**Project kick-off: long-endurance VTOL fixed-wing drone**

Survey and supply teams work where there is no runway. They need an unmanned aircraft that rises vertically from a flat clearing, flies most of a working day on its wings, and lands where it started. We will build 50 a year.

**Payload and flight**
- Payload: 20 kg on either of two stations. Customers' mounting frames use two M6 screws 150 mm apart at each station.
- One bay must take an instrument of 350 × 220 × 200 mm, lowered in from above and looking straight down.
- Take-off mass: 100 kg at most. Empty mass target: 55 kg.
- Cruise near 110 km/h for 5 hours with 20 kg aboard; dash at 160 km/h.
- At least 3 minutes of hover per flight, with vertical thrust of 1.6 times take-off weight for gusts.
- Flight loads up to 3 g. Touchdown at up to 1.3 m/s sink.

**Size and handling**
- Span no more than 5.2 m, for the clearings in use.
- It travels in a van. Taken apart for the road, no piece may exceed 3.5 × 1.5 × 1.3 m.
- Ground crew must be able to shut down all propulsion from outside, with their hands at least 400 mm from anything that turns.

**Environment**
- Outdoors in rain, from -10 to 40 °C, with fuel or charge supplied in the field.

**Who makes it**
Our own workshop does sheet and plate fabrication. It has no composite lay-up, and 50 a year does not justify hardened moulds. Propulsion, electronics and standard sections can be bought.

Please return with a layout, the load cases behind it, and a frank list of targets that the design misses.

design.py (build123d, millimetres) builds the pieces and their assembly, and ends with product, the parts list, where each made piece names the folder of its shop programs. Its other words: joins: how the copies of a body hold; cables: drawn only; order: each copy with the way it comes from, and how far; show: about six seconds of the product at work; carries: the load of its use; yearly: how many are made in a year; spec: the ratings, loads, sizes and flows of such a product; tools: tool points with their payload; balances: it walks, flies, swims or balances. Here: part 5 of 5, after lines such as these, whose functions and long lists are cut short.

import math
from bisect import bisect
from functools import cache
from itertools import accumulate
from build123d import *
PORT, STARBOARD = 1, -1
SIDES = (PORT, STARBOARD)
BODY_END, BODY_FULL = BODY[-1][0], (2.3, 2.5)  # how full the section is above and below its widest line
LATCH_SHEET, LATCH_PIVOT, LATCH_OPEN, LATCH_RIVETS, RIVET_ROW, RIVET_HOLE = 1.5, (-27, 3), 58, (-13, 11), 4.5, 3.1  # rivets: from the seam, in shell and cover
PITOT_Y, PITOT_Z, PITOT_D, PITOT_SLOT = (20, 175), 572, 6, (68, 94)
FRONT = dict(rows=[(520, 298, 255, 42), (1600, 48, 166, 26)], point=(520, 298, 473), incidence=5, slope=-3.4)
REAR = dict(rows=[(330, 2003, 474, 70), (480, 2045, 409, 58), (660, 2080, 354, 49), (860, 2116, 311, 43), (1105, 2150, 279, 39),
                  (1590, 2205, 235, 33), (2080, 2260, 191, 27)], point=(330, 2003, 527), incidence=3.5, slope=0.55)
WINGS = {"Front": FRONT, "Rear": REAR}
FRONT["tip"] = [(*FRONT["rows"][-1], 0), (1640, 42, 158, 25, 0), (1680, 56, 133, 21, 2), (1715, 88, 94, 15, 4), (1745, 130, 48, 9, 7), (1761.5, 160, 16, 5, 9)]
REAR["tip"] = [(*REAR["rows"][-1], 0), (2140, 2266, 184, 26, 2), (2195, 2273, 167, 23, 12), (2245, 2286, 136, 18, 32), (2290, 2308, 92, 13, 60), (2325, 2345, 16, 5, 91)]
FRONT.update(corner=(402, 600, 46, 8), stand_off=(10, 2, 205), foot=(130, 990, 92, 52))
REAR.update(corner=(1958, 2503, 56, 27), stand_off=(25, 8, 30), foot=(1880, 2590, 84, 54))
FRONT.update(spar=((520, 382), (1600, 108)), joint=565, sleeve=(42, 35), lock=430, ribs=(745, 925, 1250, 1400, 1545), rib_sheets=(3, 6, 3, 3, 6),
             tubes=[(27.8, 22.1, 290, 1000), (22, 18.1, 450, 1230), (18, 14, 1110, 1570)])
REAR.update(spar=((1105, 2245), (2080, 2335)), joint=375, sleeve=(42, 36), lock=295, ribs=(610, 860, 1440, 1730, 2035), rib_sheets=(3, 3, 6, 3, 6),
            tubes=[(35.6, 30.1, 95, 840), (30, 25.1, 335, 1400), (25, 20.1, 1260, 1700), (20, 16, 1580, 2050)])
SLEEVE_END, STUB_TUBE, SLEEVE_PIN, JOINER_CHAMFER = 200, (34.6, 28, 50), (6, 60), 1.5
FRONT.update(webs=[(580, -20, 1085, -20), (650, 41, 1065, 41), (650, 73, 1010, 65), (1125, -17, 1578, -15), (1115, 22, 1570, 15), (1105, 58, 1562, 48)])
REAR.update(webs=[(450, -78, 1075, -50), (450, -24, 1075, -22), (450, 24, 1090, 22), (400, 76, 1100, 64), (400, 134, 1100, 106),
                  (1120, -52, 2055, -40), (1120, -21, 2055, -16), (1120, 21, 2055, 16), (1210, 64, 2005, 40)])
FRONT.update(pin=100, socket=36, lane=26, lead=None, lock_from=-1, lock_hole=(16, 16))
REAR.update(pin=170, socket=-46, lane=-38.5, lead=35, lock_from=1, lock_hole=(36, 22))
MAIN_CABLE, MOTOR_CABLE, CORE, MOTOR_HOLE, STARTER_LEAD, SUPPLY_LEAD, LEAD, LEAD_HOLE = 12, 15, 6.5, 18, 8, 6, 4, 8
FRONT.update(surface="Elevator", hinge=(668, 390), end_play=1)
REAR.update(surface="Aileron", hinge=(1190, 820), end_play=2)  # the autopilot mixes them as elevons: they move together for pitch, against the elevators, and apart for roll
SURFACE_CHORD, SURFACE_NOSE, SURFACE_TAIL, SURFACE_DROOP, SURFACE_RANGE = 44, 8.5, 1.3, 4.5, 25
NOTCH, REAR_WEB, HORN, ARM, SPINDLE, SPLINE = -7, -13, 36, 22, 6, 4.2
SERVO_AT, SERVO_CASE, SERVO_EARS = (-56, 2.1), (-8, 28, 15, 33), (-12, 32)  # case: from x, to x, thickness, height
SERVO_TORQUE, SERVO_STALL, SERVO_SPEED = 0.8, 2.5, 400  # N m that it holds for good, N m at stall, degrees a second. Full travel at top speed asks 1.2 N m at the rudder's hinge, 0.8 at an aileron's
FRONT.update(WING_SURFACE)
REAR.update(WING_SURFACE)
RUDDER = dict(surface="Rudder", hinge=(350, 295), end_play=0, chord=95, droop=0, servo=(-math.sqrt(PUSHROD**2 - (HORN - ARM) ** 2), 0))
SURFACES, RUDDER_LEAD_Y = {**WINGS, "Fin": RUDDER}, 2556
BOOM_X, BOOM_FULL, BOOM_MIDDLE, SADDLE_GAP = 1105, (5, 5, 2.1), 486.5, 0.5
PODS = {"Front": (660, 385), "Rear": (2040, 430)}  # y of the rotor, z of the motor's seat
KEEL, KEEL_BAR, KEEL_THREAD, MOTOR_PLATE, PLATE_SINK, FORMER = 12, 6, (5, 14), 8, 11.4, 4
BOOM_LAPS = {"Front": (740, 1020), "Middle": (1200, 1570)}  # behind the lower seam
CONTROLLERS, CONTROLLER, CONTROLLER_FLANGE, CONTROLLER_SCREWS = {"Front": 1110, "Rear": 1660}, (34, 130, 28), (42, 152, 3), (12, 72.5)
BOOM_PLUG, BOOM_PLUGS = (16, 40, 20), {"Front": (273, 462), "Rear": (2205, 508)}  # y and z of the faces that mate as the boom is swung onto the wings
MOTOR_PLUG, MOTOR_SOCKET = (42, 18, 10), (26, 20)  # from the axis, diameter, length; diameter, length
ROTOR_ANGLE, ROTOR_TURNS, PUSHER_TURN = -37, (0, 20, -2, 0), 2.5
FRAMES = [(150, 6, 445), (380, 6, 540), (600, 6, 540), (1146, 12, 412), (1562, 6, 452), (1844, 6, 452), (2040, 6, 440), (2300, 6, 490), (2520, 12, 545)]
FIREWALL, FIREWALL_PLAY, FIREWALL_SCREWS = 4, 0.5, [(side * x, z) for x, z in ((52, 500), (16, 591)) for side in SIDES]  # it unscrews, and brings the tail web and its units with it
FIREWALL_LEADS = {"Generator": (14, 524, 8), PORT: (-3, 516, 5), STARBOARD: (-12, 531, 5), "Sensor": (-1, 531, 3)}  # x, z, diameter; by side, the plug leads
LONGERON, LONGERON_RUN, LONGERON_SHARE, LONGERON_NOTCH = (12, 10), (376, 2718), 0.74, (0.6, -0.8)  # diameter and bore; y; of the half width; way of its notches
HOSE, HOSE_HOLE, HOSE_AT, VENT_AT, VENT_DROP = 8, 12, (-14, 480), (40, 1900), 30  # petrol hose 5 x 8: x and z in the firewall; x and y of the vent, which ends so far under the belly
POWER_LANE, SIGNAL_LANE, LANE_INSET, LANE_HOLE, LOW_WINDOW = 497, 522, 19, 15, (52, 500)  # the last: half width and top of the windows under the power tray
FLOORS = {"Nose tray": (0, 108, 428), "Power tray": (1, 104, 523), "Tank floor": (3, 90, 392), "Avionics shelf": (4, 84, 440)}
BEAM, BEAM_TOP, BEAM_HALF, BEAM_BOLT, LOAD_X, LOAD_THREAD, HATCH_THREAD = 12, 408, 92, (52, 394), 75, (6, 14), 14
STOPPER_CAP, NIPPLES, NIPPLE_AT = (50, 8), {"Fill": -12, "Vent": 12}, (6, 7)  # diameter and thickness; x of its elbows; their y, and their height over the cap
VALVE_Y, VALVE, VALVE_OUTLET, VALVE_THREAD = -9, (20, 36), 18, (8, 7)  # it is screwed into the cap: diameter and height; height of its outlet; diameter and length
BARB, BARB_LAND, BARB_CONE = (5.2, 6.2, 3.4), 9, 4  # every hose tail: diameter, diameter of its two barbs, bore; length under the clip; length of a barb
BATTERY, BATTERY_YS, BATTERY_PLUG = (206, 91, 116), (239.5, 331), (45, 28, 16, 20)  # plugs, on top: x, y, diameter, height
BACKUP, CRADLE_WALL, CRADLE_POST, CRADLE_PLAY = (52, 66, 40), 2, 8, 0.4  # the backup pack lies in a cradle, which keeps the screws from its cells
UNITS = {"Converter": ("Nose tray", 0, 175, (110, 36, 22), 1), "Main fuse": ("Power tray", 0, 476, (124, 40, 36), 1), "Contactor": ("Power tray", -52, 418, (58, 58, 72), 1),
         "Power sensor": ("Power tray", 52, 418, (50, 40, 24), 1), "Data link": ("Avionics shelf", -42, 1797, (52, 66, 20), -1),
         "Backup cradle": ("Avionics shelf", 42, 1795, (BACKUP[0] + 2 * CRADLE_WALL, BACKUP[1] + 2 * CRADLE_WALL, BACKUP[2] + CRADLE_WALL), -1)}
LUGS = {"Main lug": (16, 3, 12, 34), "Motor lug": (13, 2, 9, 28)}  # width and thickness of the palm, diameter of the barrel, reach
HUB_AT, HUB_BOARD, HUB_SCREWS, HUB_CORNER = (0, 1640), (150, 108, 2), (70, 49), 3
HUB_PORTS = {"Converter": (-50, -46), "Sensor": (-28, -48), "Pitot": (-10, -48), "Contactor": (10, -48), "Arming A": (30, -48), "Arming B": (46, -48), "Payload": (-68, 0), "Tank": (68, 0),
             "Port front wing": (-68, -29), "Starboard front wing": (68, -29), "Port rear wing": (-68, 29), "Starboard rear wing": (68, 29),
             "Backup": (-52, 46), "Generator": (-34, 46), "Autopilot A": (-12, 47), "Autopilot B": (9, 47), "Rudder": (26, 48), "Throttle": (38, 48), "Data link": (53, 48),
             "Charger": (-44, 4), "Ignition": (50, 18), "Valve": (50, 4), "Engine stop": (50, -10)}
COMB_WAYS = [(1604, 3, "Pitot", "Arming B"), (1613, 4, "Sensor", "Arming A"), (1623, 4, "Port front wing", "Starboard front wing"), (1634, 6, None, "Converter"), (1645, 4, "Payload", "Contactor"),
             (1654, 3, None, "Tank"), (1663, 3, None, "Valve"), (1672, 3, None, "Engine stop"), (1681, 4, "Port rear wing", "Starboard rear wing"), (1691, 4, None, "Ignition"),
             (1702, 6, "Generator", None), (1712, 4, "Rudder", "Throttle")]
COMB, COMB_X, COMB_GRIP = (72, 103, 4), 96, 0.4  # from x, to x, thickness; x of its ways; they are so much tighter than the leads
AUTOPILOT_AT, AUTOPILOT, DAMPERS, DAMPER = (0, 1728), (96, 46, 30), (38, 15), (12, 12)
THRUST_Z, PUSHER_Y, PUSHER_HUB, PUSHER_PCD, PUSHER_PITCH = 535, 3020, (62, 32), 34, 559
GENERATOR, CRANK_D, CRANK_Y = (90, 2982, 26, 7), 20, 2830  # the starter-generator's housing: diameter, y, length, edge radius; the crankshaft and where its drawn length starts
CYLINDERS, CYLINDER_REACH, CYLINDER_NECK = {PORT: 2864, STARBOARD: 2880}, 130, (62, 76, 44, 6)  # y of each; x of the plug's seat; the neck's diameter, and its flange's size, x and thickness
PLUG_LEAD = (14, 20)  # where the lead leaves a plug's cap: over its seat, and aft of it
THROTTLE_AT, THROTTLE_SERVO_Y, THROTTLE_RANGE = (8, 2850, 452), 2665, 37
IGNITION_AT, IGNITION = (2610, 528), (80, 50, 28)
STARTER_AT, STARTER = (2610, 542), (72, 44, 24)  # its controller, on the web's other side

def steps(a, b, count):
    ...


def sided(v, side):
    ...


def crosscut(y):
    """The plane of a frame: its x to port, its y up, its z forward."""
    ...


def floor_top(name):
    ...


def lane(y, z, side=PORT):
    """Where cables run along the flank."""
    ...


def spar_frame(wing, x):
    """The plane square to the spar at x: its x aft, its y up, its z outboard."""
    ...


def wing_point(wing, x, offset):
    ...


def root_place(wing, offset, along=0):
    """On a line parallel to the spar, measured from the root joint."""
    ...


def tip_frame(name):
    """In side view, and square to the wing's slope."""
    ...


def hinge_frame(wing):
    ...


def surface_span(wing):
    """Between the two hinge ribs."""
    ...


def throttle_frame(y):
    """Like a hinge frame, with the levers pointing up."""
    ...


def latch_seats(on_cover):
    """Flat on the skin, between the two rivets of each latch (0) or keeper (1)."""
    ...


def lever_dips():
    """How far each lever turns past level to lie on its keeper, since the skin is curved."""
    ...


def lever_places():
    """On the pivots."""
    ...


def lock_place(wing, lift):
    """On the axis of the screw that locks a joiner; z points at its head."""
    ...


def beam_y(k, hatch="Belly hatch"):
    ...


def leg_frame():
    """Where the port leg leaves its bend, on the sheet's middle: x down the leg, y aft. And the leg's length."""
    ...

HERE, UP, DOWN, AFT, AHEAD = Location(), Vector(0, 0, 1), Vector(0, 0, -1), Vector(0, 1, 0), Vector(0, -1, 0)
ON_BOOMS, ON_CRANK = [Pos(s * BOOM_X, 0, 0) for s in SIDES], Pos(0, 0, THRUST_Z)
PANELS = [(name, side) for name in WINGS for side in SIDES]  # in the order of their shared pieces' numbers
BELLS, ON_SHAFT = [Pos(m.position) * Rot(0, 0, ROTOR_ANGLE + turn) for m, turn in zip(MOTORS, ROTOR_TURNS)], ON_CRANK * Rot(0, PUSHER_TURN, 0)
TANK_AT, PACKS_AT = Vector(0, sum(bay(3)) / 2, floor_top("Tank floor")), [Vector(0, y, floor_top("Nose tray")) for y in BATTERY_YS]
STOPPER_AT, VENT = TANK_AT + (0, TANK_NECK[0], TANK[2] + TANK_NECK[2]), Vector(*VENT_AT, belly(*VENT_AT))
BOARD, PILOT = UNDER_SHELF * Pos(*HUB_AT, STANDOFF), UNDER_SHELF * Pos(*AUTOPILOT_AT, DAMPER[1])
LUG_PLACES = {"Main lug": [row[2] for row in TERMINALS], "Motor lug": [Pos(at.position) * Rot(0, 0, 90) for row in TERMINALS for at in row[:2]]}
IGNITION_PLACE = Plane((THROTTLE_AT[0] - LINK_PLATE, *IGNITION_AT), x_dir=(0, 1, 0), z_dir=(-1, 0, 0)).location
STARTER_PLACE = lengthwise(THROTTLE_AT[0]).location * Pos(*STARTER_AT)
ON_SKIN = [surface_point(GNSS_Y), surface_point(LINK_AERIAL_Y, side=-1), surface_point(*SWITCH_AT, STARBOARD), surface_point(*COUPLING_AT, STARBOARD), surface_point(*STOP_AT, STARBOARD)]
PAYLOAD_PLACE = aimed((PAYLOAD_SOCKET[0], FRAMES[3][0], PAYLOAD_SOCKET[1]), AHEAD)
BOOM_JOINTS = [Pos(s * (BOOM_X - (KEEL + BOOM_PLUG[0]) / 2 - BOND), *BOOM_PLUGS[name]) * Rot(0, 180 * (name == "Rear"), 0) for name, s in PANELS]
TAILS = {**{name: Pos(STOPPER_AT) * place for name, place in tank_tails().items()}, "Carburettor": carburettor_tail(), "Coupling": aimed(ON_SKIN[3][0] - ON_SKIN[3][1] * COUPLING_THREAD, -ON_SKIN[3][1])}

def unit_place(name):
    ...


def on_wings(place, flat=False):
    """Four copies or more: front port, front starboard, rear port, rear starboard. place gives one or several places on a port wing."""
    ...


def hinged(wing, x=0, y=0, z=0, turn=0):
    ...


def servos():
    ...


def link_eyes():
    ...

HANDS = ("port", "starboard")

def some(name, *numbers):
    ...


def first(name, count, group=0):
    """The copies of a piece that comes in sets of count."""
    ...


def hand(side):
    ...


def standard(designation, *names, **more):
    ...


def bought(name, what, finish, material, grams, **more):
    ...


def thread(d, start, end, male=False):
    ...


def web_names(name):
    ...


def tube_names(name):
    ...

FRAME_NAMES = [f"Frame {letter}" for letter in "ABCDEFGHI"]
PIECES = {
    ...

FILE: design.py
    **bought("Fuel valve", "sealed normally closed solenoid fuel valve 12 V 0.4 A, inlet M8 with its seal, barbed tail for hose 5 x 8", "brass", "brass", 70,
             threads=[thread(VALVE_THREAD[0], (0, 0, 0), (0, 0, -VALVE_THREAD[1]), male=True)]),
    **bought("Hose clip", "stepless ear hose clip 7 to 8.7, band 5 x 0.5", "stainless steel", "stainless steel 304", 0.8),
    **bought("Hose grommet", "rubber grommet 12 x 8", "black rubber", "rubber NBR", 1),
    **bought("Cable grommet", "rubber cable grommet sleeve 8 x 5.5 x 16", "black rubber", "rubber", 0.5),
    **bought("Firewall grommet", "rubber multi-cable grommet 44 x 38, four ways", "black rubber", "rubber NBR", 24),
    **bought("Tank strap", "webbing strap 25 with buckle, 1000", "black fabric", "webbing", 40, flexible=True),
    **bought("Battery strap", "webbing strap 25 with buckle, 700", "black fabric", "webbing", 30, flexible=True),
    **bought("Standoff", "nylon spacer 6 x 3.2 x 10", "white plastic", "PA6", 0.3),
    **standard("ISO4762 M3x6", "Servo screw", "Arm screw", "Web screw"), **standard("ISO4762 M3x8", "Controller screw"), **standard("ISO4762 M4x25", "Rotor screw", finish="blackened steel"),
    **standard("ISO4762 M5x12", "Motor screw", "Firewall screw"), **standard("ISO4762 M5x55", "Pusher bolt", finish="blackened steel"), **standard("ISO4762 M6x55", "Mount screw"), **standard("ISO4762 M6x25", "Front lock screw"),
    **standard("ISO4762 M6x30", "Front beam bolt"), **standard("ISO4762 M6x35", "Rear beam bolt"),
    **standard("ISO4762 M6x30", "Rear lock screw", "Short boom bolt", finish="blackened steel"), **standard("ISO4762 M6x50", "Long boom bolt", finish="blackened steel"),
    **standard("ISO4762 M6x50", "Engine bolt"), **standard("ISO4762 M8x45", "Leg bolt"), **standard("ISO7380 M4x12", "Hatch screw"),
    **standard("TAPPING 2.9x9.5", "Unit screw"), **standard("TAPPING 2.9x19", "Standoff screw"), **standard("TAPPING 2.9x22", "Hood screw"), **standard("ISO7089 M6", "Beam washer"),
    **standard("ISO4762 M6x10", "Bus screw"), **standard("CLINCH M6", "Bus nut", "Mount nut"), **standard("ISO10642 M5x20", "Keel screw"),
    **standard("ISO7040 M6", "Beam nut", "Engine nut"), **standard("ISO4035 M12", "Panel nut"),
    **standard("ISO2338 4x24", "Surface pin"), **standard("ISO2338 10x30", "Locating pin"), **standard("ISO2338 6x60", "Sleeve pin"),
}


# ---- what moves
def surface_parts(i):
    """A control surface's skin, spar, core, two blocks, horn and cap: on the four wings, then the rudder."""
    name, k, ends, n = (WINGS[PANELS[i][0]]["surface"], i % 2 + 1, "Surface", i) if i < len(PANELS) else ("Rudder", 1, "Rudder", 0)
    return [f"{name}-{k}", f"{name} spar-{k}", f"{name} core-{k}", *first(f"{ends} block", 2, n), f"{ends} horn-{n + 1}", f"{ends} cap-{n + 1}"]


def motion():
    """Bodies, joints, loops and drives."""
    bodies, joints, loops, drives = {"frame": []}, [], [], []

    def hinge(name, on, members, place, limit=None):
        bodies[name] = members
        joints.append({"name": name, "type": "hinge", "on": on, "moves": name, "at": list(place.position), "axis": list(Plane(place).z_dir), **({"range": [-limit, limit]} if limit else {})})

    for i, (name, side) in enumerate(PANELS):
        rotor = f"{name.lower()} {hand(side)} rotor"
        hinge(rotor, "frame", [f"Motor bell-{i + 1}", ROTORS[i], f"Clamp plate-{i + 1}", *first("Rotor screw", 4, i)], BELLS[i])
        drives.append({"joint": rotor, "by": [f"Motor stator-{i + 1}", f"Motor bell-{i + 1}"], "rated": 14, "peak": 19, "speed": 25800})
    hinge("pusher", "frame", ["Crankshaft-1", "Pusher-1", "Spinner-1", *first("Pusher bolt", 6)], ON_CRANK * crosscut(PUSHER_Y).location)
    drives.append({"joint": "pusher", "by": ["Engine-1", "Crankshaft-1"], "rated": 16, "peak": 17, "speed": 32400})
    axes, eyes = [*on_wings(hinged, flat=True), hinged(RUDDER), throttle_frame(THROTTLE_AT[1]).location], link_eyes()
    for i, (name, side) in enumerate([*PANELS, ("Fin", None), (None, None)]):
        if name:
            joint, rod, limit, gearing = f"{hand(side)} {WINGS[name]['surface'].lower()}" if side else "rudder", f"Pushrod-{i + 1}", SURFACE_RANGE, HORN / ARM
            members = [*surface_parts(i), f"Hinge collar-{i + 1}", *first("Surface pin", 4, i)]
        else:
            joint, rod, limit, gearing, members = "throttle", "Throttle rod-1", THROTTLE_RANGE, 1, ["Throttle lever-1"]
        hinge(joint, "frame", [*members, f"Link screw-{2 * i + 2}"], axes[i], limit)
        hinge(f"{joint} servo", "frame", [f"Servo output-{i + 1}", f"Servo arm-{i + 1}", f"Arm screw-{i + 1}", f"Link screw-{2 * i + 1}"], servos()[i])
        hinge(f"{joint} rod", f"{joint} servo", [rod], eyes[2 * i])
        loops.append({"between": [f"{joint} rod", joint], "at": list(eyes[2 * i + 1].position), "axis": list(Plane(eyes[2 * i + 1]).z_dir)})
        drives.append({"joint": joint, "by": [f"Servo case-{i + 1}", f"Servo output-{i + 1}"],
                       "rated": math.floor(10 * SERVO_TORQUE * gearing) / 10, "peak": math.floor(10 * SERVO_STALL * gearing) / 10, "speed": math.floor(SERVO_SPEED / gearing)})
    for k, (place, dip) in enumerate(zip(lever_places(), lever_dips()), 1):
        hinge(f"latch {k}", "frame", [f"Latch lever-{k}"], place * Rot(90, 0, 0))
        joints[-1].update(range=[0, round(LATCH_OPEN + dip, 1)], holds_by=[f"Latch lever-{k}", f"Cover latch-{k}"])
    return {"bodies": bodies, "joints": joints, "loops": loops, "drives": drives}


ROTORS = ["Clockwise rotor-1", "Anticlockwise rotor-1", "Anticlockwise rotor-2", "Clockwise rotor-2"]


# ---- what is bonded
def joined(a, others, how="glue"):
    return [[a, b, how] for b in others]


def shells(part, half):
    return [f"{part} {h} {half} shell-1" for h in HANDS]


def surface_joins(i, ribs):
    (skin, tube, core, inner, outer, horn, cap), pins = surface_parts(i), first("Surface pin", 4, i)
    joins = [[rib, bush, "press"] for rib, bush in zip(ribs, first("Hinge bush", 2, i))] + joined(skin, [tube, core, inner, outer])
    joins += joined(inner, [tube, horn, *pins[:2]]) + joined(outer, [tube, cap, *pins[2:]])
    return joins + joined(horn, pins[:2]) + joined(cap, pins[2:]) + joined(f"Hinge collar-{i + 1}", pins[:1])


def fuselage_joins():
    frames = [f"{name}-1" for name in FRAME_NAMES]
    joins = [[*shells(part, half), "glue"] for part in ("Fore", "Aft") for half in ("upper", "lower")]
    for k, h in enumerate(HANDS):
        for part, inside_it in (("Fore", [*frames[:4], f"Front stub rib-{k + 1}"]), ("Aft", [*frames[4:], "Tail ring-1", f"Rear stub rib-{k + 1}"])):
            upper, lower, inside_it = shells(part, "upper")[k], shells(part, "lower")[k], [*inside_it, f"{h.title()} flank lap-1"]
            joins += joined(upper, [lower, f"{h.title()} sill strip-1", f"{h.title()} upper splice-1", *inside_it])
            joins += joined(lower, [f"{h.title()} longeron-1", f"{h.title()} lower splice-1", "Belly splice-1", *inside_it])
        joins += joined(f"{h.title()} flank chord-1", [shells("Aft", "upper")[k], *frames[4:6]])
        web, tube = f"Front {h} spar web-1", f"{h.title()} stub tube-1"
        joins += joined(web, ["Front sleeve-1", f"Sleeve pin-{k + 1}", *frames[1:3]]) + joined(tube, ["Front sleeve-1"]) + joined(f"Front stub rib-{k + 1}", [tube, f"Root socket-{k + 1}", f"Front root gasket-{k + 1}"])
        joins += joined(f"Rear spar web-{k + 1}", ["Rear sleeve-1", *frames[6:8]]) + joined(f"Rear stub rib-{k + 1}", ["Rear sleeve-1", f"Root socket-{k + 3}", f"Rear root gasket-{k + 1}"])
        joins += joined(f"Foot shoe-{k + 1}", ["Leg bow-1"])
    for lap, part, half in (("Nose keel", "Fore", "lower"), ("Tank keel", "Aft", "lower"), ("Tail keel", "Aft", "lower"), ("Crown", "Aft", "upper")):
        joins += joined(f"{lap} lap-1", shells(part, half))
    for name, (k, _, _) in FLOORS.items():
        joins += joined(f"{name}-1", frames[k:k + 2])
    joins += joined("Front hatch bar-1", frames[4:5]) + joined("Rear hatch bar-1", frames[5:6]) + joined("Payload socket-1", frames[3:4]) + joined("Pitot probe-1", frames[:1])
    joins += joined("Firewall-1", ["Tail web-1", "Firewall grommet-1", "Hose grommet-1"]) + joined(shells("Aft", "lower")[0], ["Hose grommet-2"], "press")
    joins += joined("Fin core-1", [*frames[7:], "Port fin skin-1", "Starboard fin skin-1", "Fin sole-1"]) + joined("Port fin skin-1", ["Starboard fin skin-1"])
    ribs = ["Fin servo rib-1", "Fin hinge rib-1"]
    joins += [j for h in HANDS for j in joined(f"{h.title()} fin skin-1", ribs)] + joined("Fin core-1", ribs[1:]) + joined("Starboard fin skin-1", ["Servo hatch-5"]) + surface_joins(4, ribs)
    joins += joined("Firewall-1", first("Mount nut", 4), "press") + joined("Avionics shelf-1", first("Lead comb", 2))
    joins += joined("Bus insulator-1", first("Bus plate", 2)) + [j for k in (0, 1) for j in joined(f"Bus plate-{k + 1}", first("Bus nut", 3, k), "press")]
    joins += joined("Avionics shelf-1", first("Damper", 4), "snap") + joined("Autopilot-1", first("Damper", 4), "snap") + joined("Tank-1", ["Tank stopper-1"], "press")
    # Latches and keepers are bedded in glue on the curved skin, and riveted
    joins += joined("Top cover-1", [*first("Latch keeper", 8), "Cover seal-1"])
    joins += [j for k, seat in enumerate(first("Cover latch", 8) + first("Latch keeper", 8)) for j in joined(seat, first("Latch rivet", 2, k), "stake")]
    for k in (0, 1):
        joins += joined(shells("Fore", "upper")[k], some("Cover latch", 1, 3 + k, 5 + k)) + joined(shells("Aft", "upper")[k], some("Cover latch", 2, 7 + k))
    for k in (1, 2):
        joins += joined(f"Tank strap-{k}", ["Tank-1", "Tank floor-1"], "tie") + joined(f"Battery strap-{k}", [f"Battery-{k}", "Nose tray-1"], "tie")
    return joins


def wing_ribs(name, side):
    """Along the span: the rib's copy and its x."""
    k, wing = SIDES.index(side) + 1, WINGS[name]
    ribs = [(f"{name} rib {letter}-{k}", x) for letter, x in zip("ABCDE", wing["ribs"])]
    return sorted([(f"{name} root rib-{k}", wing["joint"]), (f"{name} {hand(side)} boom rib-1", BOOM_X), *ribs], key=lambda rib: rib[1])


def wing_joins(i, name, side):
    k, wing, panel_name = i % 2 + 1, WINGS[name], f"{name} {hand(side)}"
    tubes, ribs = [f"{tube}-{k}" for tube in tube_names(name)], wing_ribs(name, side)
    hinge_parts = some(f"{name} servo rib", k) + some(f"{name} hinge rib", k)
    joins = [[a, b, "glue"] for a, b in zip(tubes, tubes[1:])] + joined(tubes[0], [f"{name} joiner plug-{k}"])
    joins += [[rib, next(tube for tube, (_, _, start, end) in zip(tubes, wing["tubes"]) if start < x < end), "glue"] for rib, x in ribs if x not in wing["ribs"]]
    joins += joined(ribs[0][0], [f"Locating pin-{i + 1}", f"Root plug-{i + 1}"]) + joined(f"{name} hinge web-{k}", hinge_parts)
    for half in ("upper", "lower"):
        joins += joined(f"{panel_name} {half} skin-1", [*(rib for rib, x in ribs if x != BOOM_X), *hinge_parts, f"{name} hinge web-{k}", f"{panel_name} nose lap-1", *(f"{web}-{k}" for web in web_names(name))])
    joins += joined(f"{panel_name} lower skin-1", [f"{panel_name} upper skin-1", f"Servo hatch-{i + 1}"])  # the hatch is taped on, and peels off
    joins += joined(f"{panel_name} boom rib-1", [f"Boom socket-{i + 1}", *[f"Cable grommet-{k}"] * bool(wing["lead"])])
    joins += joined(f"{panel_name} tip-1", [f"{panel_name} {half} skin-1" for half in ("upper", "lower")])
    return joins + surface_joins(i, hinge_parts)


def boom_joins(k, side):
    outer, inner = (f"{hand(side).title()} {half} boom shell-1" for half in ("outer", "inner"))
    formers, rods = first("Boom former", 2, k - 1) + first("Boom former", 2, k + 1), first("Boom rod", 2, k - 1)[::side]
    inside = [f"Front keel-{k}", f"Rear keel-{k}", f"Boom strip-{k}", *some("Motor plate", k, k + 2), *formers, *(f"{name} boom lap-{k}" for name in BOOM_LAPS)]
    joins = joined(outer, [inner, rods[0], *inside]) + joined(inner, [rods[1], *inside]) + [j for chord in (f"Boom strip-{k}", *rods) for j in joined(chord, formers)]
    for name, n in zip(WINGS, (k, k + 2)):  # a fillet of the same glue also seals each seat's long edges to the shells
        joins += joined(f"{name} keel-{k}", [f"Boom strip-{k}", f"Boom connector-{n}"]) + joined(f"Motor plate-{n}", [f"Motor socket-{n}"])
        joins += joined(f"Controller seat-{n}", first("Boom former", 2, n - 1)) + joined(f"Motor controller-{n}", [f"Controller gasket-{n}"])
    return joins


# ---- order of assembly
def put(what, way=None, travel=40, **more):
    return {"put": [what] if isinstance(what, str) else list(what), **({} if way is None else {"from": list(Vector(way)), "travel": travel}), **more}


def group(name, *parts):
    return {"group": name, "steps": list(parts)}


def across(side):
    return Vector(side, 0, 0)


def halves(part, half):
    return put(shells(part, half)[0]), put(shells(part, half)[1], across(STARBOARD))


def servo_steps(i, out):
    return [put([f"Servo case-{i + 1}", f"Servo output-{i + 1}"], -out), put(first("Servo screw", 2, i), -out), put(f"Servo arm-{i + 1}", out, 10), put(f"Arm screw-{i + 1}", out, 10)]


def surface_groups(i, wing, label, ribs, hinge):
    """The two hinge ribs, and the steps that put a surface between them. hinge: the way from the servo's rib to the other."""
    (skin, tube, core, inner, outer, horn, cap), pins, bushes = surface_parts(i), first("Surface pin", 4, i), first("Hinge bush", 2, i)
    groups = [group(f"{label} servo", put(ribs[0]), put(bushes[0], hinge), *servo_steps(i, hinge)), group(f"{label} outer hinge", put(ribs[1]), put(bushes[1], -hinge))]
    return groups, [put(skin), *(put(part, hinge, surface_span(wing)) for part in (tube, core)), put(inner, -hinge), put(outer, hinge), put(pins[:2], -hinge), put(pins[2:], hinge), put(horn, -hinge), put(cap, hinge),
                    put(f"@{label} servo", -hinge), put(f"Hinge collar-{i + 1}", -hinge), put(f"@{label} outer hinge", hinge)]


def linkage_steps(i, hinge):
    return [put(f"Pushrod-{i + 1}", hinge, 10), put(first("Link screw", 2, i), hinge, 10)]


def fin_groups():
    hinge = hinge_frame(RUDDER).z_dir
    ribs, rudder = surface_groups(4, RUDDER, "fin", ["Fin servo rib-1", "Fin hinge rib-1"], hinge)
    return [*ribs, group("rudder", *rudder),
            group("fin", put("Fin core-1"), put("@rudder", across(STARBOARD)), put("Port fin skin-1", across(PORT)), put("Starboard fin skin-1", across(STARBOARD), 60), put("Fin sole-1", DOWN),
                  put("Servo hatch-5", across(STARBOARD)), *linkage_steps(4, hinge))]


def sleeve_group(i, name):
    steps_, wing = [put(f"{name} sleeve-1")], WINGS[name]
    for k, side in enumerate(SIDES, 1):
        out = sided(spar_frame(wing, 0).z_dir, side)
        if wing is FRONT:
            steps_ += [put(f"Front {hand(side)} spar web-1", out, SLEEVE_END), put(f"{hand(side).title()} stub tube-1", out, SLEEVE_END), put(f"Sleeve pin-{k}", AFT, 120)]
        else:
            steps_ += [put(f"Rear spar web-{k}", out, wing["joint"])]
        steps_ += [put(f"{name} stub rib-{k}", out), put(f"Root socket-{2 * i + k}", out), put(f"{name} root gasket-{k}", out)]
    return group(f"{name} carry-through", *steps_)


def latch_steps(on_cover):
    for k, seat in enumerate(latch_seats(on_cover)):
        out = Plane(seat).z_dir
        yield put(f"Latch keeper-{k + 1}" if on_cover else [f"Cover latch-{k + 1}", f"Latch lever-{k + 1}"], out)
        yield put(first("Latch rivet", 2, 8 * on_cover + k), out)


def fuselage_steps():
    frames = [f"{name}-1" for name in FRAME_NAMES]
    beam = lambda k, name, way: [put(f"{name} load beam-1", way), put(first(f"{name} beam bolt", 2), way), put(first("Beam washer", 2, k), -way), put(first("Beam nut", 2, k), -way)]
    return [
        *(sleeve_group(i, name) for i, name in enumerate(WINGS)),
        *(group(f"bar {k + 1}", put(f"Bus plate-{k + 1}"), put(first("Bus nut", 3, k), DOWN)) for k in (0, 1)),
        group("bus", put("Bus insulator-1"), put("@bar 1", UP), put("@bar 2", UP), put(first("Main lug", 2) + first("Motor lug", 4), UP), put(first("Bus screw", 6), UP), put("Bus hood-1", UP)),
        group("power tray", put("Power tray-1"), put(["Main fuse-1", "Contactor-1", "Power sensor-1", *first("Standoff", 4)], UP, 80), put("@bus", UP), put(first("Unit screw", 8)[2:] + first("Hood screw", 4), UP, 80)),
        group("nose tray", put("Nose tray-1"), put("Converter-1", UP), put(first("Unit screw", 2), UP)),
        group("shelf", put("Avionics shelf-1"), put(first("Lead comb", 2), UP), put(first("Damper", 4), DOWN)),
        group("firewall", put("Firewall-1"), put(first("Mount nut", 4), AHEAD)),
        group("engine bay", put("Tail web-1"), *servo_steps(5, across(PORT)), put("Ignition box-1", across(STARBOARD)), put(first("Web screw", 2), across(STARBOARD)),
              put("Starter controller-1", across(PORT)), put(first("Web screw", 2, 1), across(PORT)),
              put("@firewall", AFT), put(["Firewall grommet-1", "Hose grommet-1"], AFT), put("Throttle rod-1", path=[[2, 0, 0], [0, 200, 0]]), put("Link screw-11", across(PORT))),
        # On a jig, from the middle frame outward: each frame goes onto the tenons of what lies before it
        put(frames[3]), put("Payload socket-1", AHEAD), *beam(1, "Rear", AHEAD),
        *(put(what, AFT) for what in ("Tank floor-1", frames[4], "Front hatch bar-1", "@shelf", frames[5])), put("Rear hatch bar-1", AHEAD),
        *(put(what, AFT) for what in (frames[6], "@Rear carry-through", frames[7], frames[8])),
        put(frames[2], AHEAD), *beam(0, "Front", AFT), *(put(what, AHEAD) for what in ("@Front carry-through", "@power tray", frames[1], "@nose tray", frames[0])),
        *(put(f"{h.title()} longeron-1", (side * LONGERON_NOTCH[0], 0, LONGERON_NOTCH[1])) for h, side in zip(HANDS, SIDES)), put([f"{h.title()} sill strip-1" for h in HANDS], UP),
        *(put([f"{h.title()} flank lap-1", f"{h.title()} flank chord-1"], across(side)) for h, side in zip(HANDS, SIDES)),
        group("bow", *halves("Fore", "lower"), put(["Nose keel lap-1", "Belly splice-1", *(f"{h.title()} lower splice-1" for h in HANDS)], UP, 200)),
        group("belly", *halves("Aft", "lower"), put(["Tank keel lap-1", "Tail keel lap-1"], UP, 200), put("Hose grommet-2", DOWN)),
        put("@bow", DOWN, 200), put("@belly", DOWN, 200), put("Tail ring-1", UP, 200),
        put(first("Leg spacer", 4), DOWN, 60), group("legs", put("Leg bow-1"), *(put(f"Foot shoe-{k}", sided(leg_frame()[0].x_dir, side)) for k, side in enumerate(SIDES, 1))), put("@legs", DOWN),
        put(first("Leg bolt", 4), DOWN, 80),
        *fin_groups(), put("@fin", DOWN, 160),
        group("nose", *halves("Fore", "upper"), put([f"{h.title()} upper splice-1" for h in HANDS], DOWN, 200), put("Arming switch-1", ON_SKIN[2][1]), put("Panel nut-3", -ON_SKIN[2][1]),
              put("Stop button-1", ON_SKIN[4][1]), put("Panel nut-5", -ON_SKIN[4][1])),
        group("deck", *halves("Aft", "upper"), put("Crown lap-1", DOWN, 200), put("Satellite aerial-1", ON_SKIN[0][1]), put("Panel nut-1", -ON_SKIN[0][1]),
              put("Fuel coupling-1", ON_SKIN[3][1]), put("Panel nut-4", -ON_SKIN[3][1])),
        put("@nose", UP, 300), put("@deck", UP, 300), put("Pitot probe-1", AHEAD, 160),
        put("@engine bay", AFT, 240), put(first("Firewall screw", 4), AFT), *(put([f"Mount {part}-{k}" for part in ("sleeve", "rubber", "bush")], AFT) for k in range(1, 5)), put("Engine plate-1", AFT, 110),
        *(put([f"{part}-{k}" for part in ("Rebound bush", "Rebound rubber", "Snubbing washer")], AFT) for k in range(1, 5)), put(first("Mount screw", 4), AFT, 60), put(first("Engine spacer", 4), AFT),
        put(["Engine-1", "Crankshaft-1", "Carburettor-1", "Throttle lever-1", *first("Plug cap", 2)], AFT, 100),
        put(first("Engine bolt", 4), AFT, 55), *(put(first("Engine nut", 2, k), path=[[0, -12, 0], [150 * side, 0, 0]]) for k, side in enumerate(SIDES)),
        put("Link screw-12", across(PORT), 15), put(first("Silencer", 2), DOWN),
        put("Hose clip-5", path=[list(Plane(TAILS["Coupling"]).z_dir * 50), [0, -400, 0], [0, 0, 250]]),  # with the fill hose, through the cover's opening
        group("tank", put("Tank-1"), put(["Tank stopper-1", "Stopper cap-1"], UP, 300), put("Fuel valve-1", UP)), put("@tank", UP, 350),
        put("Battery-1", path=[[0, BATTERY_YS[1] - BATTERY_YS[0], 0], [0, 0, 280]]), put("Battery-2", UP, 280),
        put(first("Tank strap", 2) + first("Battery strap", 2), in_place="threaded"), *(put(f"Hose clip-{k}", Plane(tail).z_dir, 20) for k, (name, tail) in enumerate(TAILS.items(), 1) if name != "Coupling"),
        # The avionics go in through their hatch, and come out the same way
        group("backup", put("Backup cradle-1"), put("Backup battery-1", UP, 60)), put("@backup", DOWN, 100),
        put(["Data link-1", "Autopilot-1", *first("Standoff", 4, 1)], DOWN, 100), put("Hub board-1", DOWN, 100), put(first("Unit screw", 4, 2) + first("Standoff screw", 4), DOWN, 100),
        group("hatch", put("Avionics hatch-1"), put("Link aerial-1", ON_SKIN[1][1]), put("Panel nut-2", -ON_SKIN[1][1])), put("@hatch", DOWN), put("Belly hatch-1", DOWN), put(first("Hatch screw", 8), DOWN),
        group("cover", put("Top cover-1"), *latch_steps(1), put("Cover seal-1", DOWN, 200)), put("@cover", UP, 200), *latch_steps(0),
    ]


def wing_steps(i, name, side):
    k, wing, label = i % 2 + 1, WINGS[name], f"{name} {hand(side)}"
    out, hinge, tubes = sided(spar_frame(wing, 0).z_dir, side), sided(hinge_frame(wing).z_dir, side), [f"{tube}-{k}" for tube in tube_names(name)]
    square, (ribs, surface) = sided(hinge_frame(wing).y_dir, side), surface_groups(i, wing, label, [f"{name} servo rib-{k}", f"{name} hinge rib-{k}"], hinge)
    return [
        group(f"{label} spar", put(tubes[0]), put(f"{name} joiner plug-{k}", -out, 240), *(put(tube, out, 600) for tube in tubes[1:]),
              *(put(rib, out, round(1.05 * (wing["tubes"][-1][3] - x)) + 20) for rib, x in wing_ribs(name, side)), put([f"Locating pin-{i + 1}", f"Root plug-{i + 1}"], -out),
              *[put(f"Cable grommet-{k}", across(side), 20)] * bool(wing["lead"]), put(f"Boom socket-{i + 1}", UP if wing is FRONT else DOWN),
              put([f"{web}-{k}" for web in web_names(name)], sided(spar_frame(wing, 0).y_dir, side), 70)),
        *ribs, group(f"{label} surface", *surface, put(f"{name} hinge web-{k}", square)),
        group(f"{label} wing", put(f"{label} lower skin-1"), put(f"{label} nose lap-1", (AFT + UP).normalized()), put(f"@{label} surface", square, 80), put(f"@{label} spar", UP, 80),
              put(f"{label} upper skin-1", UP, 80), put(f"{label} tip-1", sided(tip_frame(name).z_dir, side)), put(f"Servo hatch-{i + 1}", DOWN), *linkage_steps(i, hinge)),
        put(f"@{label} wing", out, 320), put(f"{name} lock screw-{k}", sided(lock_place(wing, 0).z_dir, side), 200),
    ]

def boom_steps(k, side):
    label, pairs = hand(side).title(), (k - 1, k + 1)
    return [
        *(group(f"controller {i + 1}", put(f"Motor controller-{i + 1}"), put(f"Controller gasket-{i + 1}", UP, 60)) for i in pairs),
        *(group(f"keel {i + 1}", put(f"{name} keel-{k}"), put(f"Motor plate-{i + 1}", DOWN), put(first("Keel screw", 2, i), DOWN), put(f"Motor socket-{i + 1}", DOWN), put(f"Boom connector-{i + 1}", across(-side)))
          for i, name in zip(pairs, WINGS)),
        group(f"{label} spine", put(f"Boom strip-{k}"), *(put(f"@keel {i + 1}", DOWN, 140) for i in pairs), *(put(first("Boom former", 2, i), DOWN, 70) for i in pairs),
              *(put(rod, across(s)) for rod, s in zip(first("Boom rod", 2, k - 1), SIDES)), put(some("Controller seat", k, k + 2), DOWN)),
        group(f"{label} boom", put(f"{label} outer boom shell-1"), put([f"{name} boom lap-{k}" for name in BOOM_LAPS], across(-side)),
              put(f"@{label} spine", across(-side), 140), put(f"{label} inner boom shell-1", across(-side), 100),
              *(step for i in pairs for step in (put(f"@controller {i + 1}", DOWN, 70), put(first("Controller screw", 4, i), DOWN)))),
        put(f"@{label} boom", across(side), 1400, turn={"at": [0, 1350, BOOM_MIDDLE], "axis": [1, 0, 0], "angle": -3}),
        put([f"Short boom bolt-{k}", f"Long boom bolt-{k}", f"Long boom bolt-{k + 2}"], UP, 80), put(f"Short boom bolt-{k + 2}", DOWN, 60),
    ]


def propeller_steps():
    return [
        *(put([f"Motor stator-{i + 1}", f"Motor winding-{i + 1}", *first("Motor bearing", 2, i), f"Motor bell-{i + 1}"], DOWN) for i in range(4)), put(first("Motor screw", 16), DOWN, 60),
        put(ROTORS, DOWN), put(first("Clamp plate", 4), DOWN), put(first("Rotor screw", 16), DOWN), put("Pusher-1", AFT), put("Spinner-1", AFT), put(first("Pusher bolt", 6), AFT, 90),
    ]


# ---- Wiring and hoses
# 88.8 V (100.8 V full), 200 A in hover and 430 A for seconds: two packs in series on 35 mm2 leads, main fuse, contactor, power sensor, bus. From the bus one silicone cable to each boom socket
#   (2 x 8 mm2, beyond the root with two twisted signal pairs; 50 A in hover, 108 A for seconds) passes a root connector, and goes on to a motor controller; three phases and a rotor sensor go on to the motor.
# 12 to 14 V, 15 A: three sources meet on the hub board, each behind a fuse. The starter-generator (14 V, from its controller) stands highest and carries all of it in cruise; the converter (12 V, from the bus) takes over
#   when the engine stops, and the backup pack after that. Each branch has its own fuse: six servos (2 A each at stall), data link, payload (3 A), the backup pack's charger, the key's two paths and the engine.
# 5 V, 2 A, twice: two converters on the hub board feed the autopilot's two inputs, each through its own plug. A also feeds the engine's watchdog; B the pitot probe, the power sensor and the tank's sender.
#   The satellite receiver hangs on the autopilot.
# Signals: the autopilot's outputs pass the hub board to each root connector, the rudder and throttle servos and the payload. Each motor controller has two isolated ways in, neither of which uses the motor's minus:
#   a pulse line with its own return, and a CAN pair (one bus for the front controllers, one for the rear, ended in them) that carries the same command and brings their telemetry back by address.
#   The autopilot also reads the packs' current, voltage and two thermistors, the fuel level, the engine's speed and both paths of the key. Every signal plug on the hub board latches.
# Lift: the key's second position switches the backup pack on, which starts the avionics. Its third feeds the contactor's coil by two paths, each with its own fuse, plug, lead, pole, diode and transistor,
#   and by doubled cores; either holds it in. Both run on from the key through the stop button, by a pole each. Key and button open it, and so do two of the radio's own outputs together, without the autopilot: they are held while anyone is at the aircraft.
# Engine: ignition and fuel valve have a circuit of their own, so it is started and run with the lift bus dead. They are on only while the stop button is out, the radio's third output is off and the autopilot
#   keeps pulsing the watchdog: 0.2 s after its last pulse, or without 5 V, they drop. The autopilot stops pulsing when the engine stalls, which shuts the petrol off.
#   The autopilot's start signal makes the controller run the generator as a motor, from the backup pack's starter lead (2 x 6 mm2, 80 A for two seconds).
# Petrol: it is pumped in and out through the coupling in the flank, and the tank breathes through a hose that ends clear of the belly. The carburettor's own pump draws it through the valve on the stopper.
#   Each hose is one length, clipped behind barbs at its ends, and none of these lies in the avionics bay.
# Cables that cross the firewall part at plugs behind it. They and the link aerial's lead have slack for the web and the hatch to be drawn out; they are drawn whole and taut
def cable(d, colour, *points):
    points = [Vector(p) for p in points]
    ways = [sum((leg.normalized() for leg in (p - a, b - p) if leg.length), Vector()).normalized() for a, p, b in zip([points[0], *points], points, [*points[1:], points[-1]])]
    return {"d": d, "finish": f"{colour} rubber", "through": [["frame", list(p), list(way)] for p, way in zip(points, ways)]}


def u_turn(a, b, way):
    """A half circle from a to b that bulges that way."""
    return [(a + b) / 2 + (a - b) / 2 * math.cos(t) + Vector(way) * ((a - b).length / 2 * math.sin(t)) for t in steps(0, math.pi, 6)]


def plugged(name):
    """Out of a connector of the hub board."""
    return [(BOARD * Pos(*HUB_PORTS[name], HUB_BOARD[2] + lift)).position for lift in (0, 12)]


def riser(name):
    """From the hub board outward, and up through its way in a comb."""
    y, side = next((y, side) for y, _, *names in COMB_WAYS for side, lead in zip(SIDES, names) if lead == name)
    (start, below), top = plugged(name), floor_top("Avionics shelf")
    under = [Vector(start.X + side * 16, (2 * start.Y + y) / 3, 400)] * (side * start.X < 56)
    return [start, below, *under, Vector(side * 82, (start.Y + 5 * y) / 6, 404), *(Vector(side * x, y, z) for x, z in ((COMB_X - 3, 416), (COMB_X, top - 12), (COMB_X, top), (COMB_X, top + 14)))]


def on_unit(name, x, y, z):
    """A point of a unit's case: x and y in halves of its width and length, z from its floor."""
    floor, x0, y0, (width, length, _), way = UNITS[name]
    return Vector(x0 + x * width / 2, y0 + y * length / 2, unit_place(name).position.Z + way * z)


def on_backup(x, y, z):
    """The same, of the pack in its cradle."""
    return on_unit("Backup cradle", 0, 0, z) + Vector(x * BACKUP[0], y * BACKUP[1]) / 2


def at_root(wing, along, aside=0):
    return (root_place(wing, wing["socket"], along) * Pos(aside, 0, 0)).position


def through_frames(numbers, z, side=PORT, shift=(0, 0)):
    return [lane(FRAMES[k][0], z, side) + (side * shift[0], FRAMES[k][1] / 2 + y * (1 if numbers[0] < numbers[-1] else -1), shift[1]) for k in numbers for y in (-30, -8, 8, 30)]


def in_boom(*points):
    return [(BOOM_X + x, y, z) for x, y, z in points]


LOOMS = {"Rear": Vector(22, 625, 556), "Front": Vector(58, 620, 554)}  # where a port motor cable's two cores leave its sheath


def port_harness():
    """The cables that both sides have: (diameter, colour, points). Those in the booms sag, so that a controller can be lowered out of its window and unplugged."""
    (front, rear), (front_joint, rear_joint), (half_width, half_length) = CONTROLLERS.values(), (at.position for at in BOOM_JOINTS[::2]), (size / 2 for size in BOOM_PLUG[:2])
    slot, beside = BOOM_MIDDLE + 12, KEEL / 2 + MOTOR_CABLE / 2 + 0.5
    at_controller = lambda x, y, way: in_boom((x, y + way * 105, slot), (x, y + way * 65, slot), (x, y + way * 15, slot))
    phases = lambda name, way, end: [(CORE, "black", *in_boom(end, (18, PODS[name][0] + way * 30 + y, end[2] - 3), (35, PODS[name][0] + way * 6 + y, PODS[name][1] + 45),
                                                             (MOTOR_PLUG[0], PODS[name][0] + y, PODS[name][1] + MOTOR_SOCKET[1]))) for y in (-7, 0, 7)]
    along_wing = lambda wing, offset, *xs: [wing_point(wing, x, wing[offset]) for x in xs]
    servo = lambda wing, x: hinged(wing, SERVO_AT[0] + x, SERVO_AT[1], -SERVO_CASE[3] - 0.5).position
    over_spar = [spar_frame(REAR, x).from_local_coords((aft, up)) for x, aft, up in ((418, -28, 14), (426, -4, 23), (436, 22, 15))]
    return [
        (MOTOR_CABLE, "black", LOOMS["Front"], (68, 652, 546), (100, 680, 515), (150, 676, 468), (205, 630, 450), (262, 556, 456), (340, 488, 463), at_root(FRONT, -90, 3), at_root(FRONT, -24, 2)),
        (MOTOR_CABLE, "black", at_root(FRONT, 24, -4), *along_wing(FRONT, "lane", 640, 725, 765, 905, 945, 1030), front_joint + (-half_width, -4, -12)),
        (MOTOR_CABLE, "black", front_joint + (0, half_length, 11), *in_boom((-beside, 340, 479), (-beside, 420, 487), (-beside, 780, 487), (-8, 880, 458)), *at_controller(-8, front, -1)),
        (MOTOR_CABLE, "black", *at_controller(8, front, -1)[::-1], *in_boom((8, 880, 458), (beside, 800, 452), (beside, 725, 448))), *phases("Front", 1, (beside, 725, 448)),
        (MOTOR_CABLE, "black", LOOMS["Rear"], (32, 660, 558), (72, 696, 552), (122, 730, 526), (146, 800, 503), (148, 900, 497), *through_frames((3, 4, 5), POWER_LANE), (122, 1950, 520), (175, 2045, 528),
         at_root(REAR, -90, -3), at_root(REAR, -24, -3)),
        (MOTOR_CABLE, "black", at_root(REAR, 24, -3), *along_wing(REAR, "lane", 520, 590, 630, 840, 880, 1030), rear_joint + (-half_width, -1, 13)),
        (MOTOR_CABLE, "black", rear_joint + (0, -half_length, -11), *in_boom((-beside, 2120, 492), (-beside, 1930, 488), (-11, 1845, 468)), *at_controller(-8, rear, 1)),
        (MOTOR_CABLE, "black", *at_controller(8, rear, 1)[::-1], *in_boom((11, 1845, 468), (beside, 1925, 487), (beside, 1975, 491))), *phases("Rear", -1, (beside, 1975, 491)),
        (LEAD, "grey", *riser("Port front wing"), (110, 1622, 498), *through_frames((4, 3, 2), SIGNAL_LANE, shift=(3, -3))[:-1], (158, 578, 516), (175, 545, 492), (260, 496, 480),
         at_root(FRONT, -110, -9), at_root(FRONT, -24, -8)),
        (LEAD, "grey", at_root(FRONT, 24, 8), servo(FRONT, 0)),
        (LEAD, "grey", *riser("Port rear wing"), (104, 1720, 520), (80, 1850, 535), (110, 1960, 540), (170, 2050, 543), (240, 2118, 538), at_root(REAR, -70, 8), at_root(REAR, -24, 8)),
        (LEAD, "grey", at_root(REAR, 24, 7), *over_spar, *along_wing(REAR, "lead", 475, 590, 630, 840, 880, 1080, 1098, 1114), (1130, 2292, 526), (1141, 2318, 523), servo(REAR, 0)),
    ]


def power_cables():
    plug = lambda k, side, lift=0: PACKS_AT[k] + (side * BATTERY_PLUG[0], BATTERY_PLUG[1], BATTERY[2] + BATTERY_PLUG[3] + lift)
    barrel = lambda name, k, on=0: (LUG_PLACES[name][k] * Pos(LUGS[name][3] + on, 0, LUGS[name][2] / 2)).position
    cores = [cable(CORE, colour, barrel("Motor lug", 2 * bar + k), barrel("Motor lug", 2 * bar + k, 6), (barrel("Motor lug", 2 * bar + k) + sided(loom, side)) / 2 + UP * (2 + 8 * bar),
                   *(sided(loom, side) + (0, y, 6 * bar - 3) for y in (-6, 0)))
             for bar, colour in enumerate(("red", "black")) for k, loom in enumerate(LOOMS.values()) for side in SIDES]
    past_units = {PORT: ((112, 383, 566), (108, 460, 604), (100, 515, 584)), STARBOARD: ((116, 383, 558), (129, 432, 548), (122, 490, 544), (106, 516, 568))}
    to_converter = lambda side, k: [on_unit("Converter", side * 0.4, 0, 22), *(sided(p, side) for p in ((34, 175, 474), (92, 180, 484), (114, 215, 502), (116, 320, 540), *past_units[side])),
                                    barrel("Main lug", k, -6) + UP * 6]
    return [
        cable(MAIN_CABLE, "red", *u_turn(plug(0, STARBOARD), plug(1, PORT), UP)),
        cable(MAIN_CABLE, "red", plug(0, PORT), plug(0, PORT, 6), (60, 292, 609), (100, 365, 610), (126, 425, 584), (112, 468, 554), on_unit("Main fuse", 1.3, 0, 20), on_unit("Main fuse", 1, 0, 20)),
        cable(MAIN_CABLE, "red", on_unit("Main fuse", -1, 0, 20), *u_turn(on_unit("Main fuse", -1.4, 0, 20), on_unit("Contactor", -1.2, 0, 62), (-1, 0, 0)), on_unit("Contactor", -1, 0, 62)),
        cable(MAIN_CABLE, "red", on_unit("Contactor", 1, 0, 16), on_unit("Power sensor", -1, 0, 14)),
        cable(MAIN_CABLE, "red", on_unit("Power sensor", 1, 0, 14), *u_turn(on_unit("Power sensor", 1.6, 0, 14), barrel("Main lug", 0), (0.85, 0, 0))),
        cable(MAIN_CABLE, "black", plug(1, STARBOARD), plug(1, STARBOARD, 6), (-48, 376, 612), (-52, 430, 634), (-66, 495, 630), *u_turn(barrel("Main lug", 1) + (6, 0, 72), barrel("Main lug", 1) + (6, 0, 0), (-1, 0, 0))[1:-1], barrel("Main lug", 1)),
        *cores,
        cable(LEAD, "red", *to_converter(PORT, 0)), cable(LEAD, "black", *to_converter(STARBOARD, 1)),
        *(cable(3, "white", at + (x, BATTERY_PLUG[1], BATTERY[2]), at + (x, BATTERY_PLUG[1] + 10, BATTERY[2] + 14), (x, 392, 574), on_unit("Power sensor", (x - 52) / 40, -0.3, 42), on_unit("Power sensor", (x - 52) / 40, 0, 24))
          for at, x in zip(PACKS_AT, (72, 24))),  # thermistors
    ]


def stud(k, depth):
    """On the axis of a fitting in the skin, so far inside."""
    return ON_SKIN[k][0] - ON_SKIN[k][1] * depth


def avionics_cables():
    pilot = lambda x, y, z: (PILOT * Pos(-x, y, z)).position
    to_frames = lambda name, side: [*riser(name), (side * 108, max(riser(name)[-1].Y - 6, 1612), 498)]
    to_nose = lambda name, side, shift, last=1: [*to_frames(name, side), *through_frames(range(4, last - 1, -1), SIGNAL_LANE, side, shift)]
    over_tank = lambda x: [(x - 50, 1634, 540), (x - 16, 1586, 606), (x, 1554, 666), (x, 1490, 680)]
    payload = [(PAYLOAD_PLACE * Pos(0, 0, -depth)).position for depth in (60, 20)]
    return [
        cable(SUPPLY_LEAD, "red", *to_nose("Converter", STARBOARD, (-2.8, 2.8)), (-130, 270, 516), (-116, 200, 480), (-84, 176, 454), on_unit("Converter", -1, 0, 14)),
        cable(LEAD, "blue", *to_nose("Contactor", STARBOARD, (-4, -2.8), 2), (-140, 490, 536), (-112, 472, 600), on_unit("Contactor", -0.8, 0.6, 88), on_unit("Contactor", -0.1, 0.1, 82), on_unit("Contactor", 0, 0, 72)),
        cable(LEAD, "blue", *to_nose("Arming A", STARBOARD, (3.2, 3.2)), (-140, 318, 534), (-110, 262, 560), (-76, 216, 562), stud(2, 40) + UP * 2, stud(2, 26) + UP * 2),
        cable(3, "blue", *to_nose("Arming B", STARBOARD, (-0.4, -5.4)), (-144, 318, 526), (-112, 258, 555), (-80, 214, 557), stud(2, 38) - UP * 3, stud(2, 26) - UP * 3),
        cable(3, "red", *to_nose("Engine stop", STARBOARD, (-0.4, -1.3)), (-144, 324, 540), (-114, 280, 578), (-84, 252, 574), stud(4, 40), stud(4, 26) - UP * 3),
        cable(LEAD, "blue", *u_turn(stud(2, 26) + AFT * 4, stud(4, 26) + UP * 2, (0.91, 0.4, 0))),  # the lift's two paths, from the key through the stop button
        cable(LEAD, "white", *to_nose("Sensor", PORT, (-3.2, 3.2), 2), (128, 505, 540), (112, 492, 572), (78, 450, 584), on_unit("Power sensor", 0.4, 0.6, 38), on_unit("Power sensor", 0.3, 0.5, 24)),
        cable(3, "grey", *to_nose("Pitot", PORT, (3.2, 3.2)), (124, 280, 544), (90, 232, 564), (20, 208, 571), (0, PITOT_Y[1] + 15, PITOT_Z), (0, PITOT_Y[1], PITOT_Z)),
        cable(LEAD, "green", *to_frames("Payload", PORT), *through_frames((4, 3), SIGNAL_LANE, shift=(-3.2, -3.2))[:4], (124, 1400, 470), *payload),
        cable(3, "green", on_unit("Data link", -1, -0.6, 12), (-90, 1775, 432), (-96, 1750, 470), (0, 1720, 520), (100, 1620, 552), (106, 1560, 560), (122, 1480, 540), (120, 1380, 478), *payload),  # the payload's data
        *(cable(SUPPLY_LEAD, "grey", *plugged(f"Autopilot {way}"), (side * 16, 1698, 392), (side * 30, 1720, 393), pilot(side * 34, 0, 15)) for way, side in zip("AB", SIDES)),
        cable(3, "black", pilot(AUTOPILOT[0] / 2, 0, 8), (78, 1732, 422), (98, 1738, 452), (88, 1748, 530), stud(0, 60), stud(0, 14)),
        cable(3, "grey", pilot(-30, AUTOPILOT[1] / 2, 7), on_unit("Data link", 0.5, -1, 14)),
        cable(LEAD, "red", *plugged("Data link"), (-56, 1704, 402), (-60, 1745, 420), on_unit("Data link", -0.7, -1, 12)),
        cable(3, "black", on_unit("Data link", 0, 0, 20), (-40, 1796, 400), (-20, 1756, 390), (-3, 1730, 391), stud(1, 14)),
        cable(SUPPLY_LEAD, "red", *plugged("Backup"), (54, 1706, 400), (56, 1745, 416), on_backup(0.4, -1, 18)),
        cable(LEAD, "blue", *plugged("Charger"), (44, 1662, 396), (40, 1745, 400), on_backup(-0.2, -1, 30)),  # with the pair that switches the pack on
        cable(3, "white", *riser("Tank"), *over_tank(-34), STOPPER_AT + (-34, 30, 10), STOPPER_AT + (-28, -4, 22), STOPPER_AT + (-19, -7, 18), STOPPER_AT + (-17, -7, STOPPER_CAP[1])),
        cable(3, "blue", *riser("Valve"), *over_tank(-26), STOPPER_AT + (-26, 40, 24), STOPPER_AT + (-27, 4, 34), STOPPER_AT + (-20, VALVE_Y + 2, 36), STOPPER_AT + (-VALVE[0] / 2, VALVE_Y, 36)),
        cable(LEAD, "grey", *riser("Rudder"), (76, 1756, 512), *to_tail(30, 554)[:-1], (36, 2490, 490), (36, 2530, 482), (26, 2552, 456), (4, RUDDER_LEAD_Y, 430), (0, RUDDER_LEAD_Y, 411),
              (0, RUDDER_LEAD_Y + 2, 392), hinged(RUDDER, RUDDER["servo"][0] + 8, 0, -SERVO_CASE[3] - 0.5).position),
    ]


def to_tail(x, z):
    """Through the last four frames, over the rear sleeve."""
    return [(x, 1850, z - 18), (x, 2043, z), (x, 2150, z + 4), (x, 2303, z), (x, 2526, z)]


def engine_cables():
    ignition = lambda x, y: (IGNITION_PLACE * Pos(x, y, IGNITION[2] / 2)).position
    starter = lambda x, y: (STARTER_PLACE * Pos(x * STARTER[0] / 2, y, STARTER[2] / 2)).position
    grommet = lambda name: [(FIREWALL_LEADS[name][0], y, FIREWALL_LEADS[name][1]) for y in steps(BODY_END - FIREWALL - 10, BODY_END + 10, 3)]
    round_head = lambda side: [(side * x, CYLINDERS[side] + y, THRUST_Z + z) for x, y, z in
                               ((62, -30, -52), (64, 30, -52), (90, 68, -50), (132, 80, -40), (146, 72, -12), (CYLINDER_REACH + PLUG_LEAD[0], 44, 0), (CYLINDER_REACH + PLUG_LEAD[0], PLUG_LEAD[1], 0))]
    return [
        cable(LEAD, "blue", *riser("Ignition"), (-70, 1750, 520), *to_tail(-10, 558), ignition(-IGNITION[0] / 2, -14)),
        cable(LEAD, "grey", *riser("Throttle"), (-76, 1756, 516), *to_tail(-20, 558)[:-1], (-32, 2490, 486), (-32, 2550, 478), (-18, 2605, 456),
              throttle_frame(THROTTLE_SERVO_Y).from_local_coords((SERVO_CASE[1], 0, -24))),
        cable(SUPPLY_LEAD, "red", *riser("Generator"), (70, 1756, 520), *to_tail(20, 560)[:-1], (22, 2480, 564), (26, 2526, 563), starter(-1, 16)),
        cable(3, "white", (PILOT * Pos(-AUTOPILOT[0] / 2, 12, 8)).position, (78, 1744, 422), (98, 1750, 452), (78, 1772, 510), (48, 1806, 550), *to_tail(13, 568), (16, 2552, 560), starter(-1, 8)),  # the start signal
        cable(STARTER_LEAD, "red", on_backup(1, 0.5, 20), (92, 1812, 428), (98, 1808, 456), (64, 1808, 490), (22, 1820, 520), *to_tail(6, 560)[:-1], (10, 2480, 556), (20, 2526, 552), starter(-1.5, -2), starter(-1, -4)),
        cable(STARTER_LEAD, "black", starter(1, -6), (18, 2680, 530), *grommet("Generator"), (16, 2762, 523), (26, 2775, 521), (43, 2783, 516), (47, 2804, 506), (34, 2850, 488), (26, 2930, 494), (14, 2966, 502), (14, GENERATOR[1], 502)),  # three phases
        cable(3, "black", ignition(IGNITION[0] / 2, -16), (-5, 2690, 540), *grommet("Sensor"), (-4, 2766, 538), (-36, 2778, 540), (-46, 2800, 540), (-52, 2816, 512), (-38, 2850, 496), (-30, 2900, 498), (-22, 2940, 504), (-16, 2952, 513)),  # the crank's sensor
        *(cable(5, "grey", ignition(IGNITION[0] / 2, y), (-9, 2690, 528 - y), *grommet(side), (x, 2765, 528 - y), (side * 18, 2775, 524 - y), (side * 54, 2779, 508), (side * 62, 2802, 494), *round_head(side))
          for side, x, y in ((PORT, 0, 12), (STARBOARD, -12, -4))),
    ]


def hoses():
    on_tail = lambda name: [(TAILS[name] * Pos(0, 0, z)).position for z in (0, BARB_LAND, BARB_LAND + 3 * BARB_CONE)]
    from_tank = lambda name, x: [*on_tail(name), (x, 1380, 688), (x, 1500, 682), (x, 1556, 664), (1.5 * x, 1586, 606)]
    return [
        cable(HOSE, "yellow", *from_tank("Fill", NIPPLES["Fill"]), (-26, 1660, 576), (-40, 1847, 576), stud(3, 66) + AHEAD * 8, *on_tail("Coupling")[::-1]),
        cable(HOSE, "yellow", *from_tank("Feed", 0), (0, 1630, 530), (0, 1760, 486), (-10, 1847, 480), (-22, 2150, 490), (-24, 2303, 510), (-48, 2480, 498), (-48, 2560, 494), (-22, 2680, 482),
              *((HOSE_AT[0], BODY_END + y, HOSE_AT[1]) for y in (-24, -10, 3, 16)), *on_tail("Carburettor")[::-1]),
        cable(HOSE, "yellow", *from_tank("Vent", NIPPLES["Vent"]), (36, 1700, 560), (40, 1847, 510), (40, 1895, 450), VENT + UP * 30, VENT, VENT + DOWN * VENT_DROP),
    ]


def cables():
    return [*(cable(d, colour, *(sided(p, side) for p in points)) for d, colour, *points in port_harness() for side in SIDES), *power_cables(), *avionics_cables(), *engine_cables(), *hoses()]


TURNS = {f"{name.lower()} {hand(side)} rotor": 1 if "Anti" in rotor else -1 for (name, side), rotor in zip(PANELS, ROTORS)}
product = {
    "name": "Tandem-wing VTOL aircraft",
    "yearly": 50,
    "balances": True,
    "pieces": PIECES,
    **motion(),
    "joins": [*fuselage_joins(), *(j for i, p in enumerate(PANELS) for j in wing_joins(i, *p)), *(j for k, side in enumerate(SIDES, 1) for j in boom_joins(k, side))],
    "order": [*fuselage_steps(), *(s for i, p in enumerate(PANELS) for s in wing_steps(i, *p)), *(s for k, side in enumerate(SIDES, 1) for s in boom_steps(k, side)), *propeller_steps()],
    "cables": cables(),
    # Elevators and elevons trim it from empty to 20 kg on either load beam. The belly hatch is left clear in its middle, as a sensor's window
    "tools": [{"on": f"{name} load beam-1", "at": [0, beam_y(k) + BEAM / 2, BEAM_TOP], "payload_kg": 20} for k, name in enumerate(WINGS)],
    "carries": [{"on": [f"{name} load beam-1"], "newtons": 200} for name in WINGS],
    "show": [
        {"move": {"port elevator": 20, "starboard elevator": 20, "port aileron": -20, "starboard aileron": -20, "rudder": 20}, "seconds": 0.6},
        {"move": {"port elevator": -20, "starboard elevator": -20, "port aileron": -20, "starboard aileron": 20, "rudder": -20}, "seconds": 0.8},
        {"move": {"port elevator": 0, "starboard elevator": 0, "port aileron": 0, "starboard aileron": 0, "rudder": 0, **{rotor: 360 * way for rotor, way in TURNS.items()}}, "seconds": 1},
        {"move": {"throttle": 30, "pusher": 720, **{rotor: 1800 * way for rotor, way in TURNS.items()}}, "seconds": 2, "steady": True},
        {"move": {"pusher": 2160, "port elevator": 8, "starboard elevator": 8, **{rotor: 2160 * way + 90 - ROTOR_ANGLE - turn for (rotor, way), turn in zip(TURNS.items(), ROTOR_TURNS)}}, "seconds": 1.6, "steady": True},
    ],
    # The cover and the four wing roots close on sponge seals. What gets in at the lock screws runs to the belly, below the trays, and out through its drains
    "spec": {"grams": 55000, "size": [2 * REAR["tip"][-1][0], None, None], "volts": 88.8,
             "loads": [{"on": f"Motor plate-{k}", "newtons": 392, "way": [0, 0, 1]} for k in range(1, 5)]},  # 1.6 times a quarter of the 100 kg at take-off
}
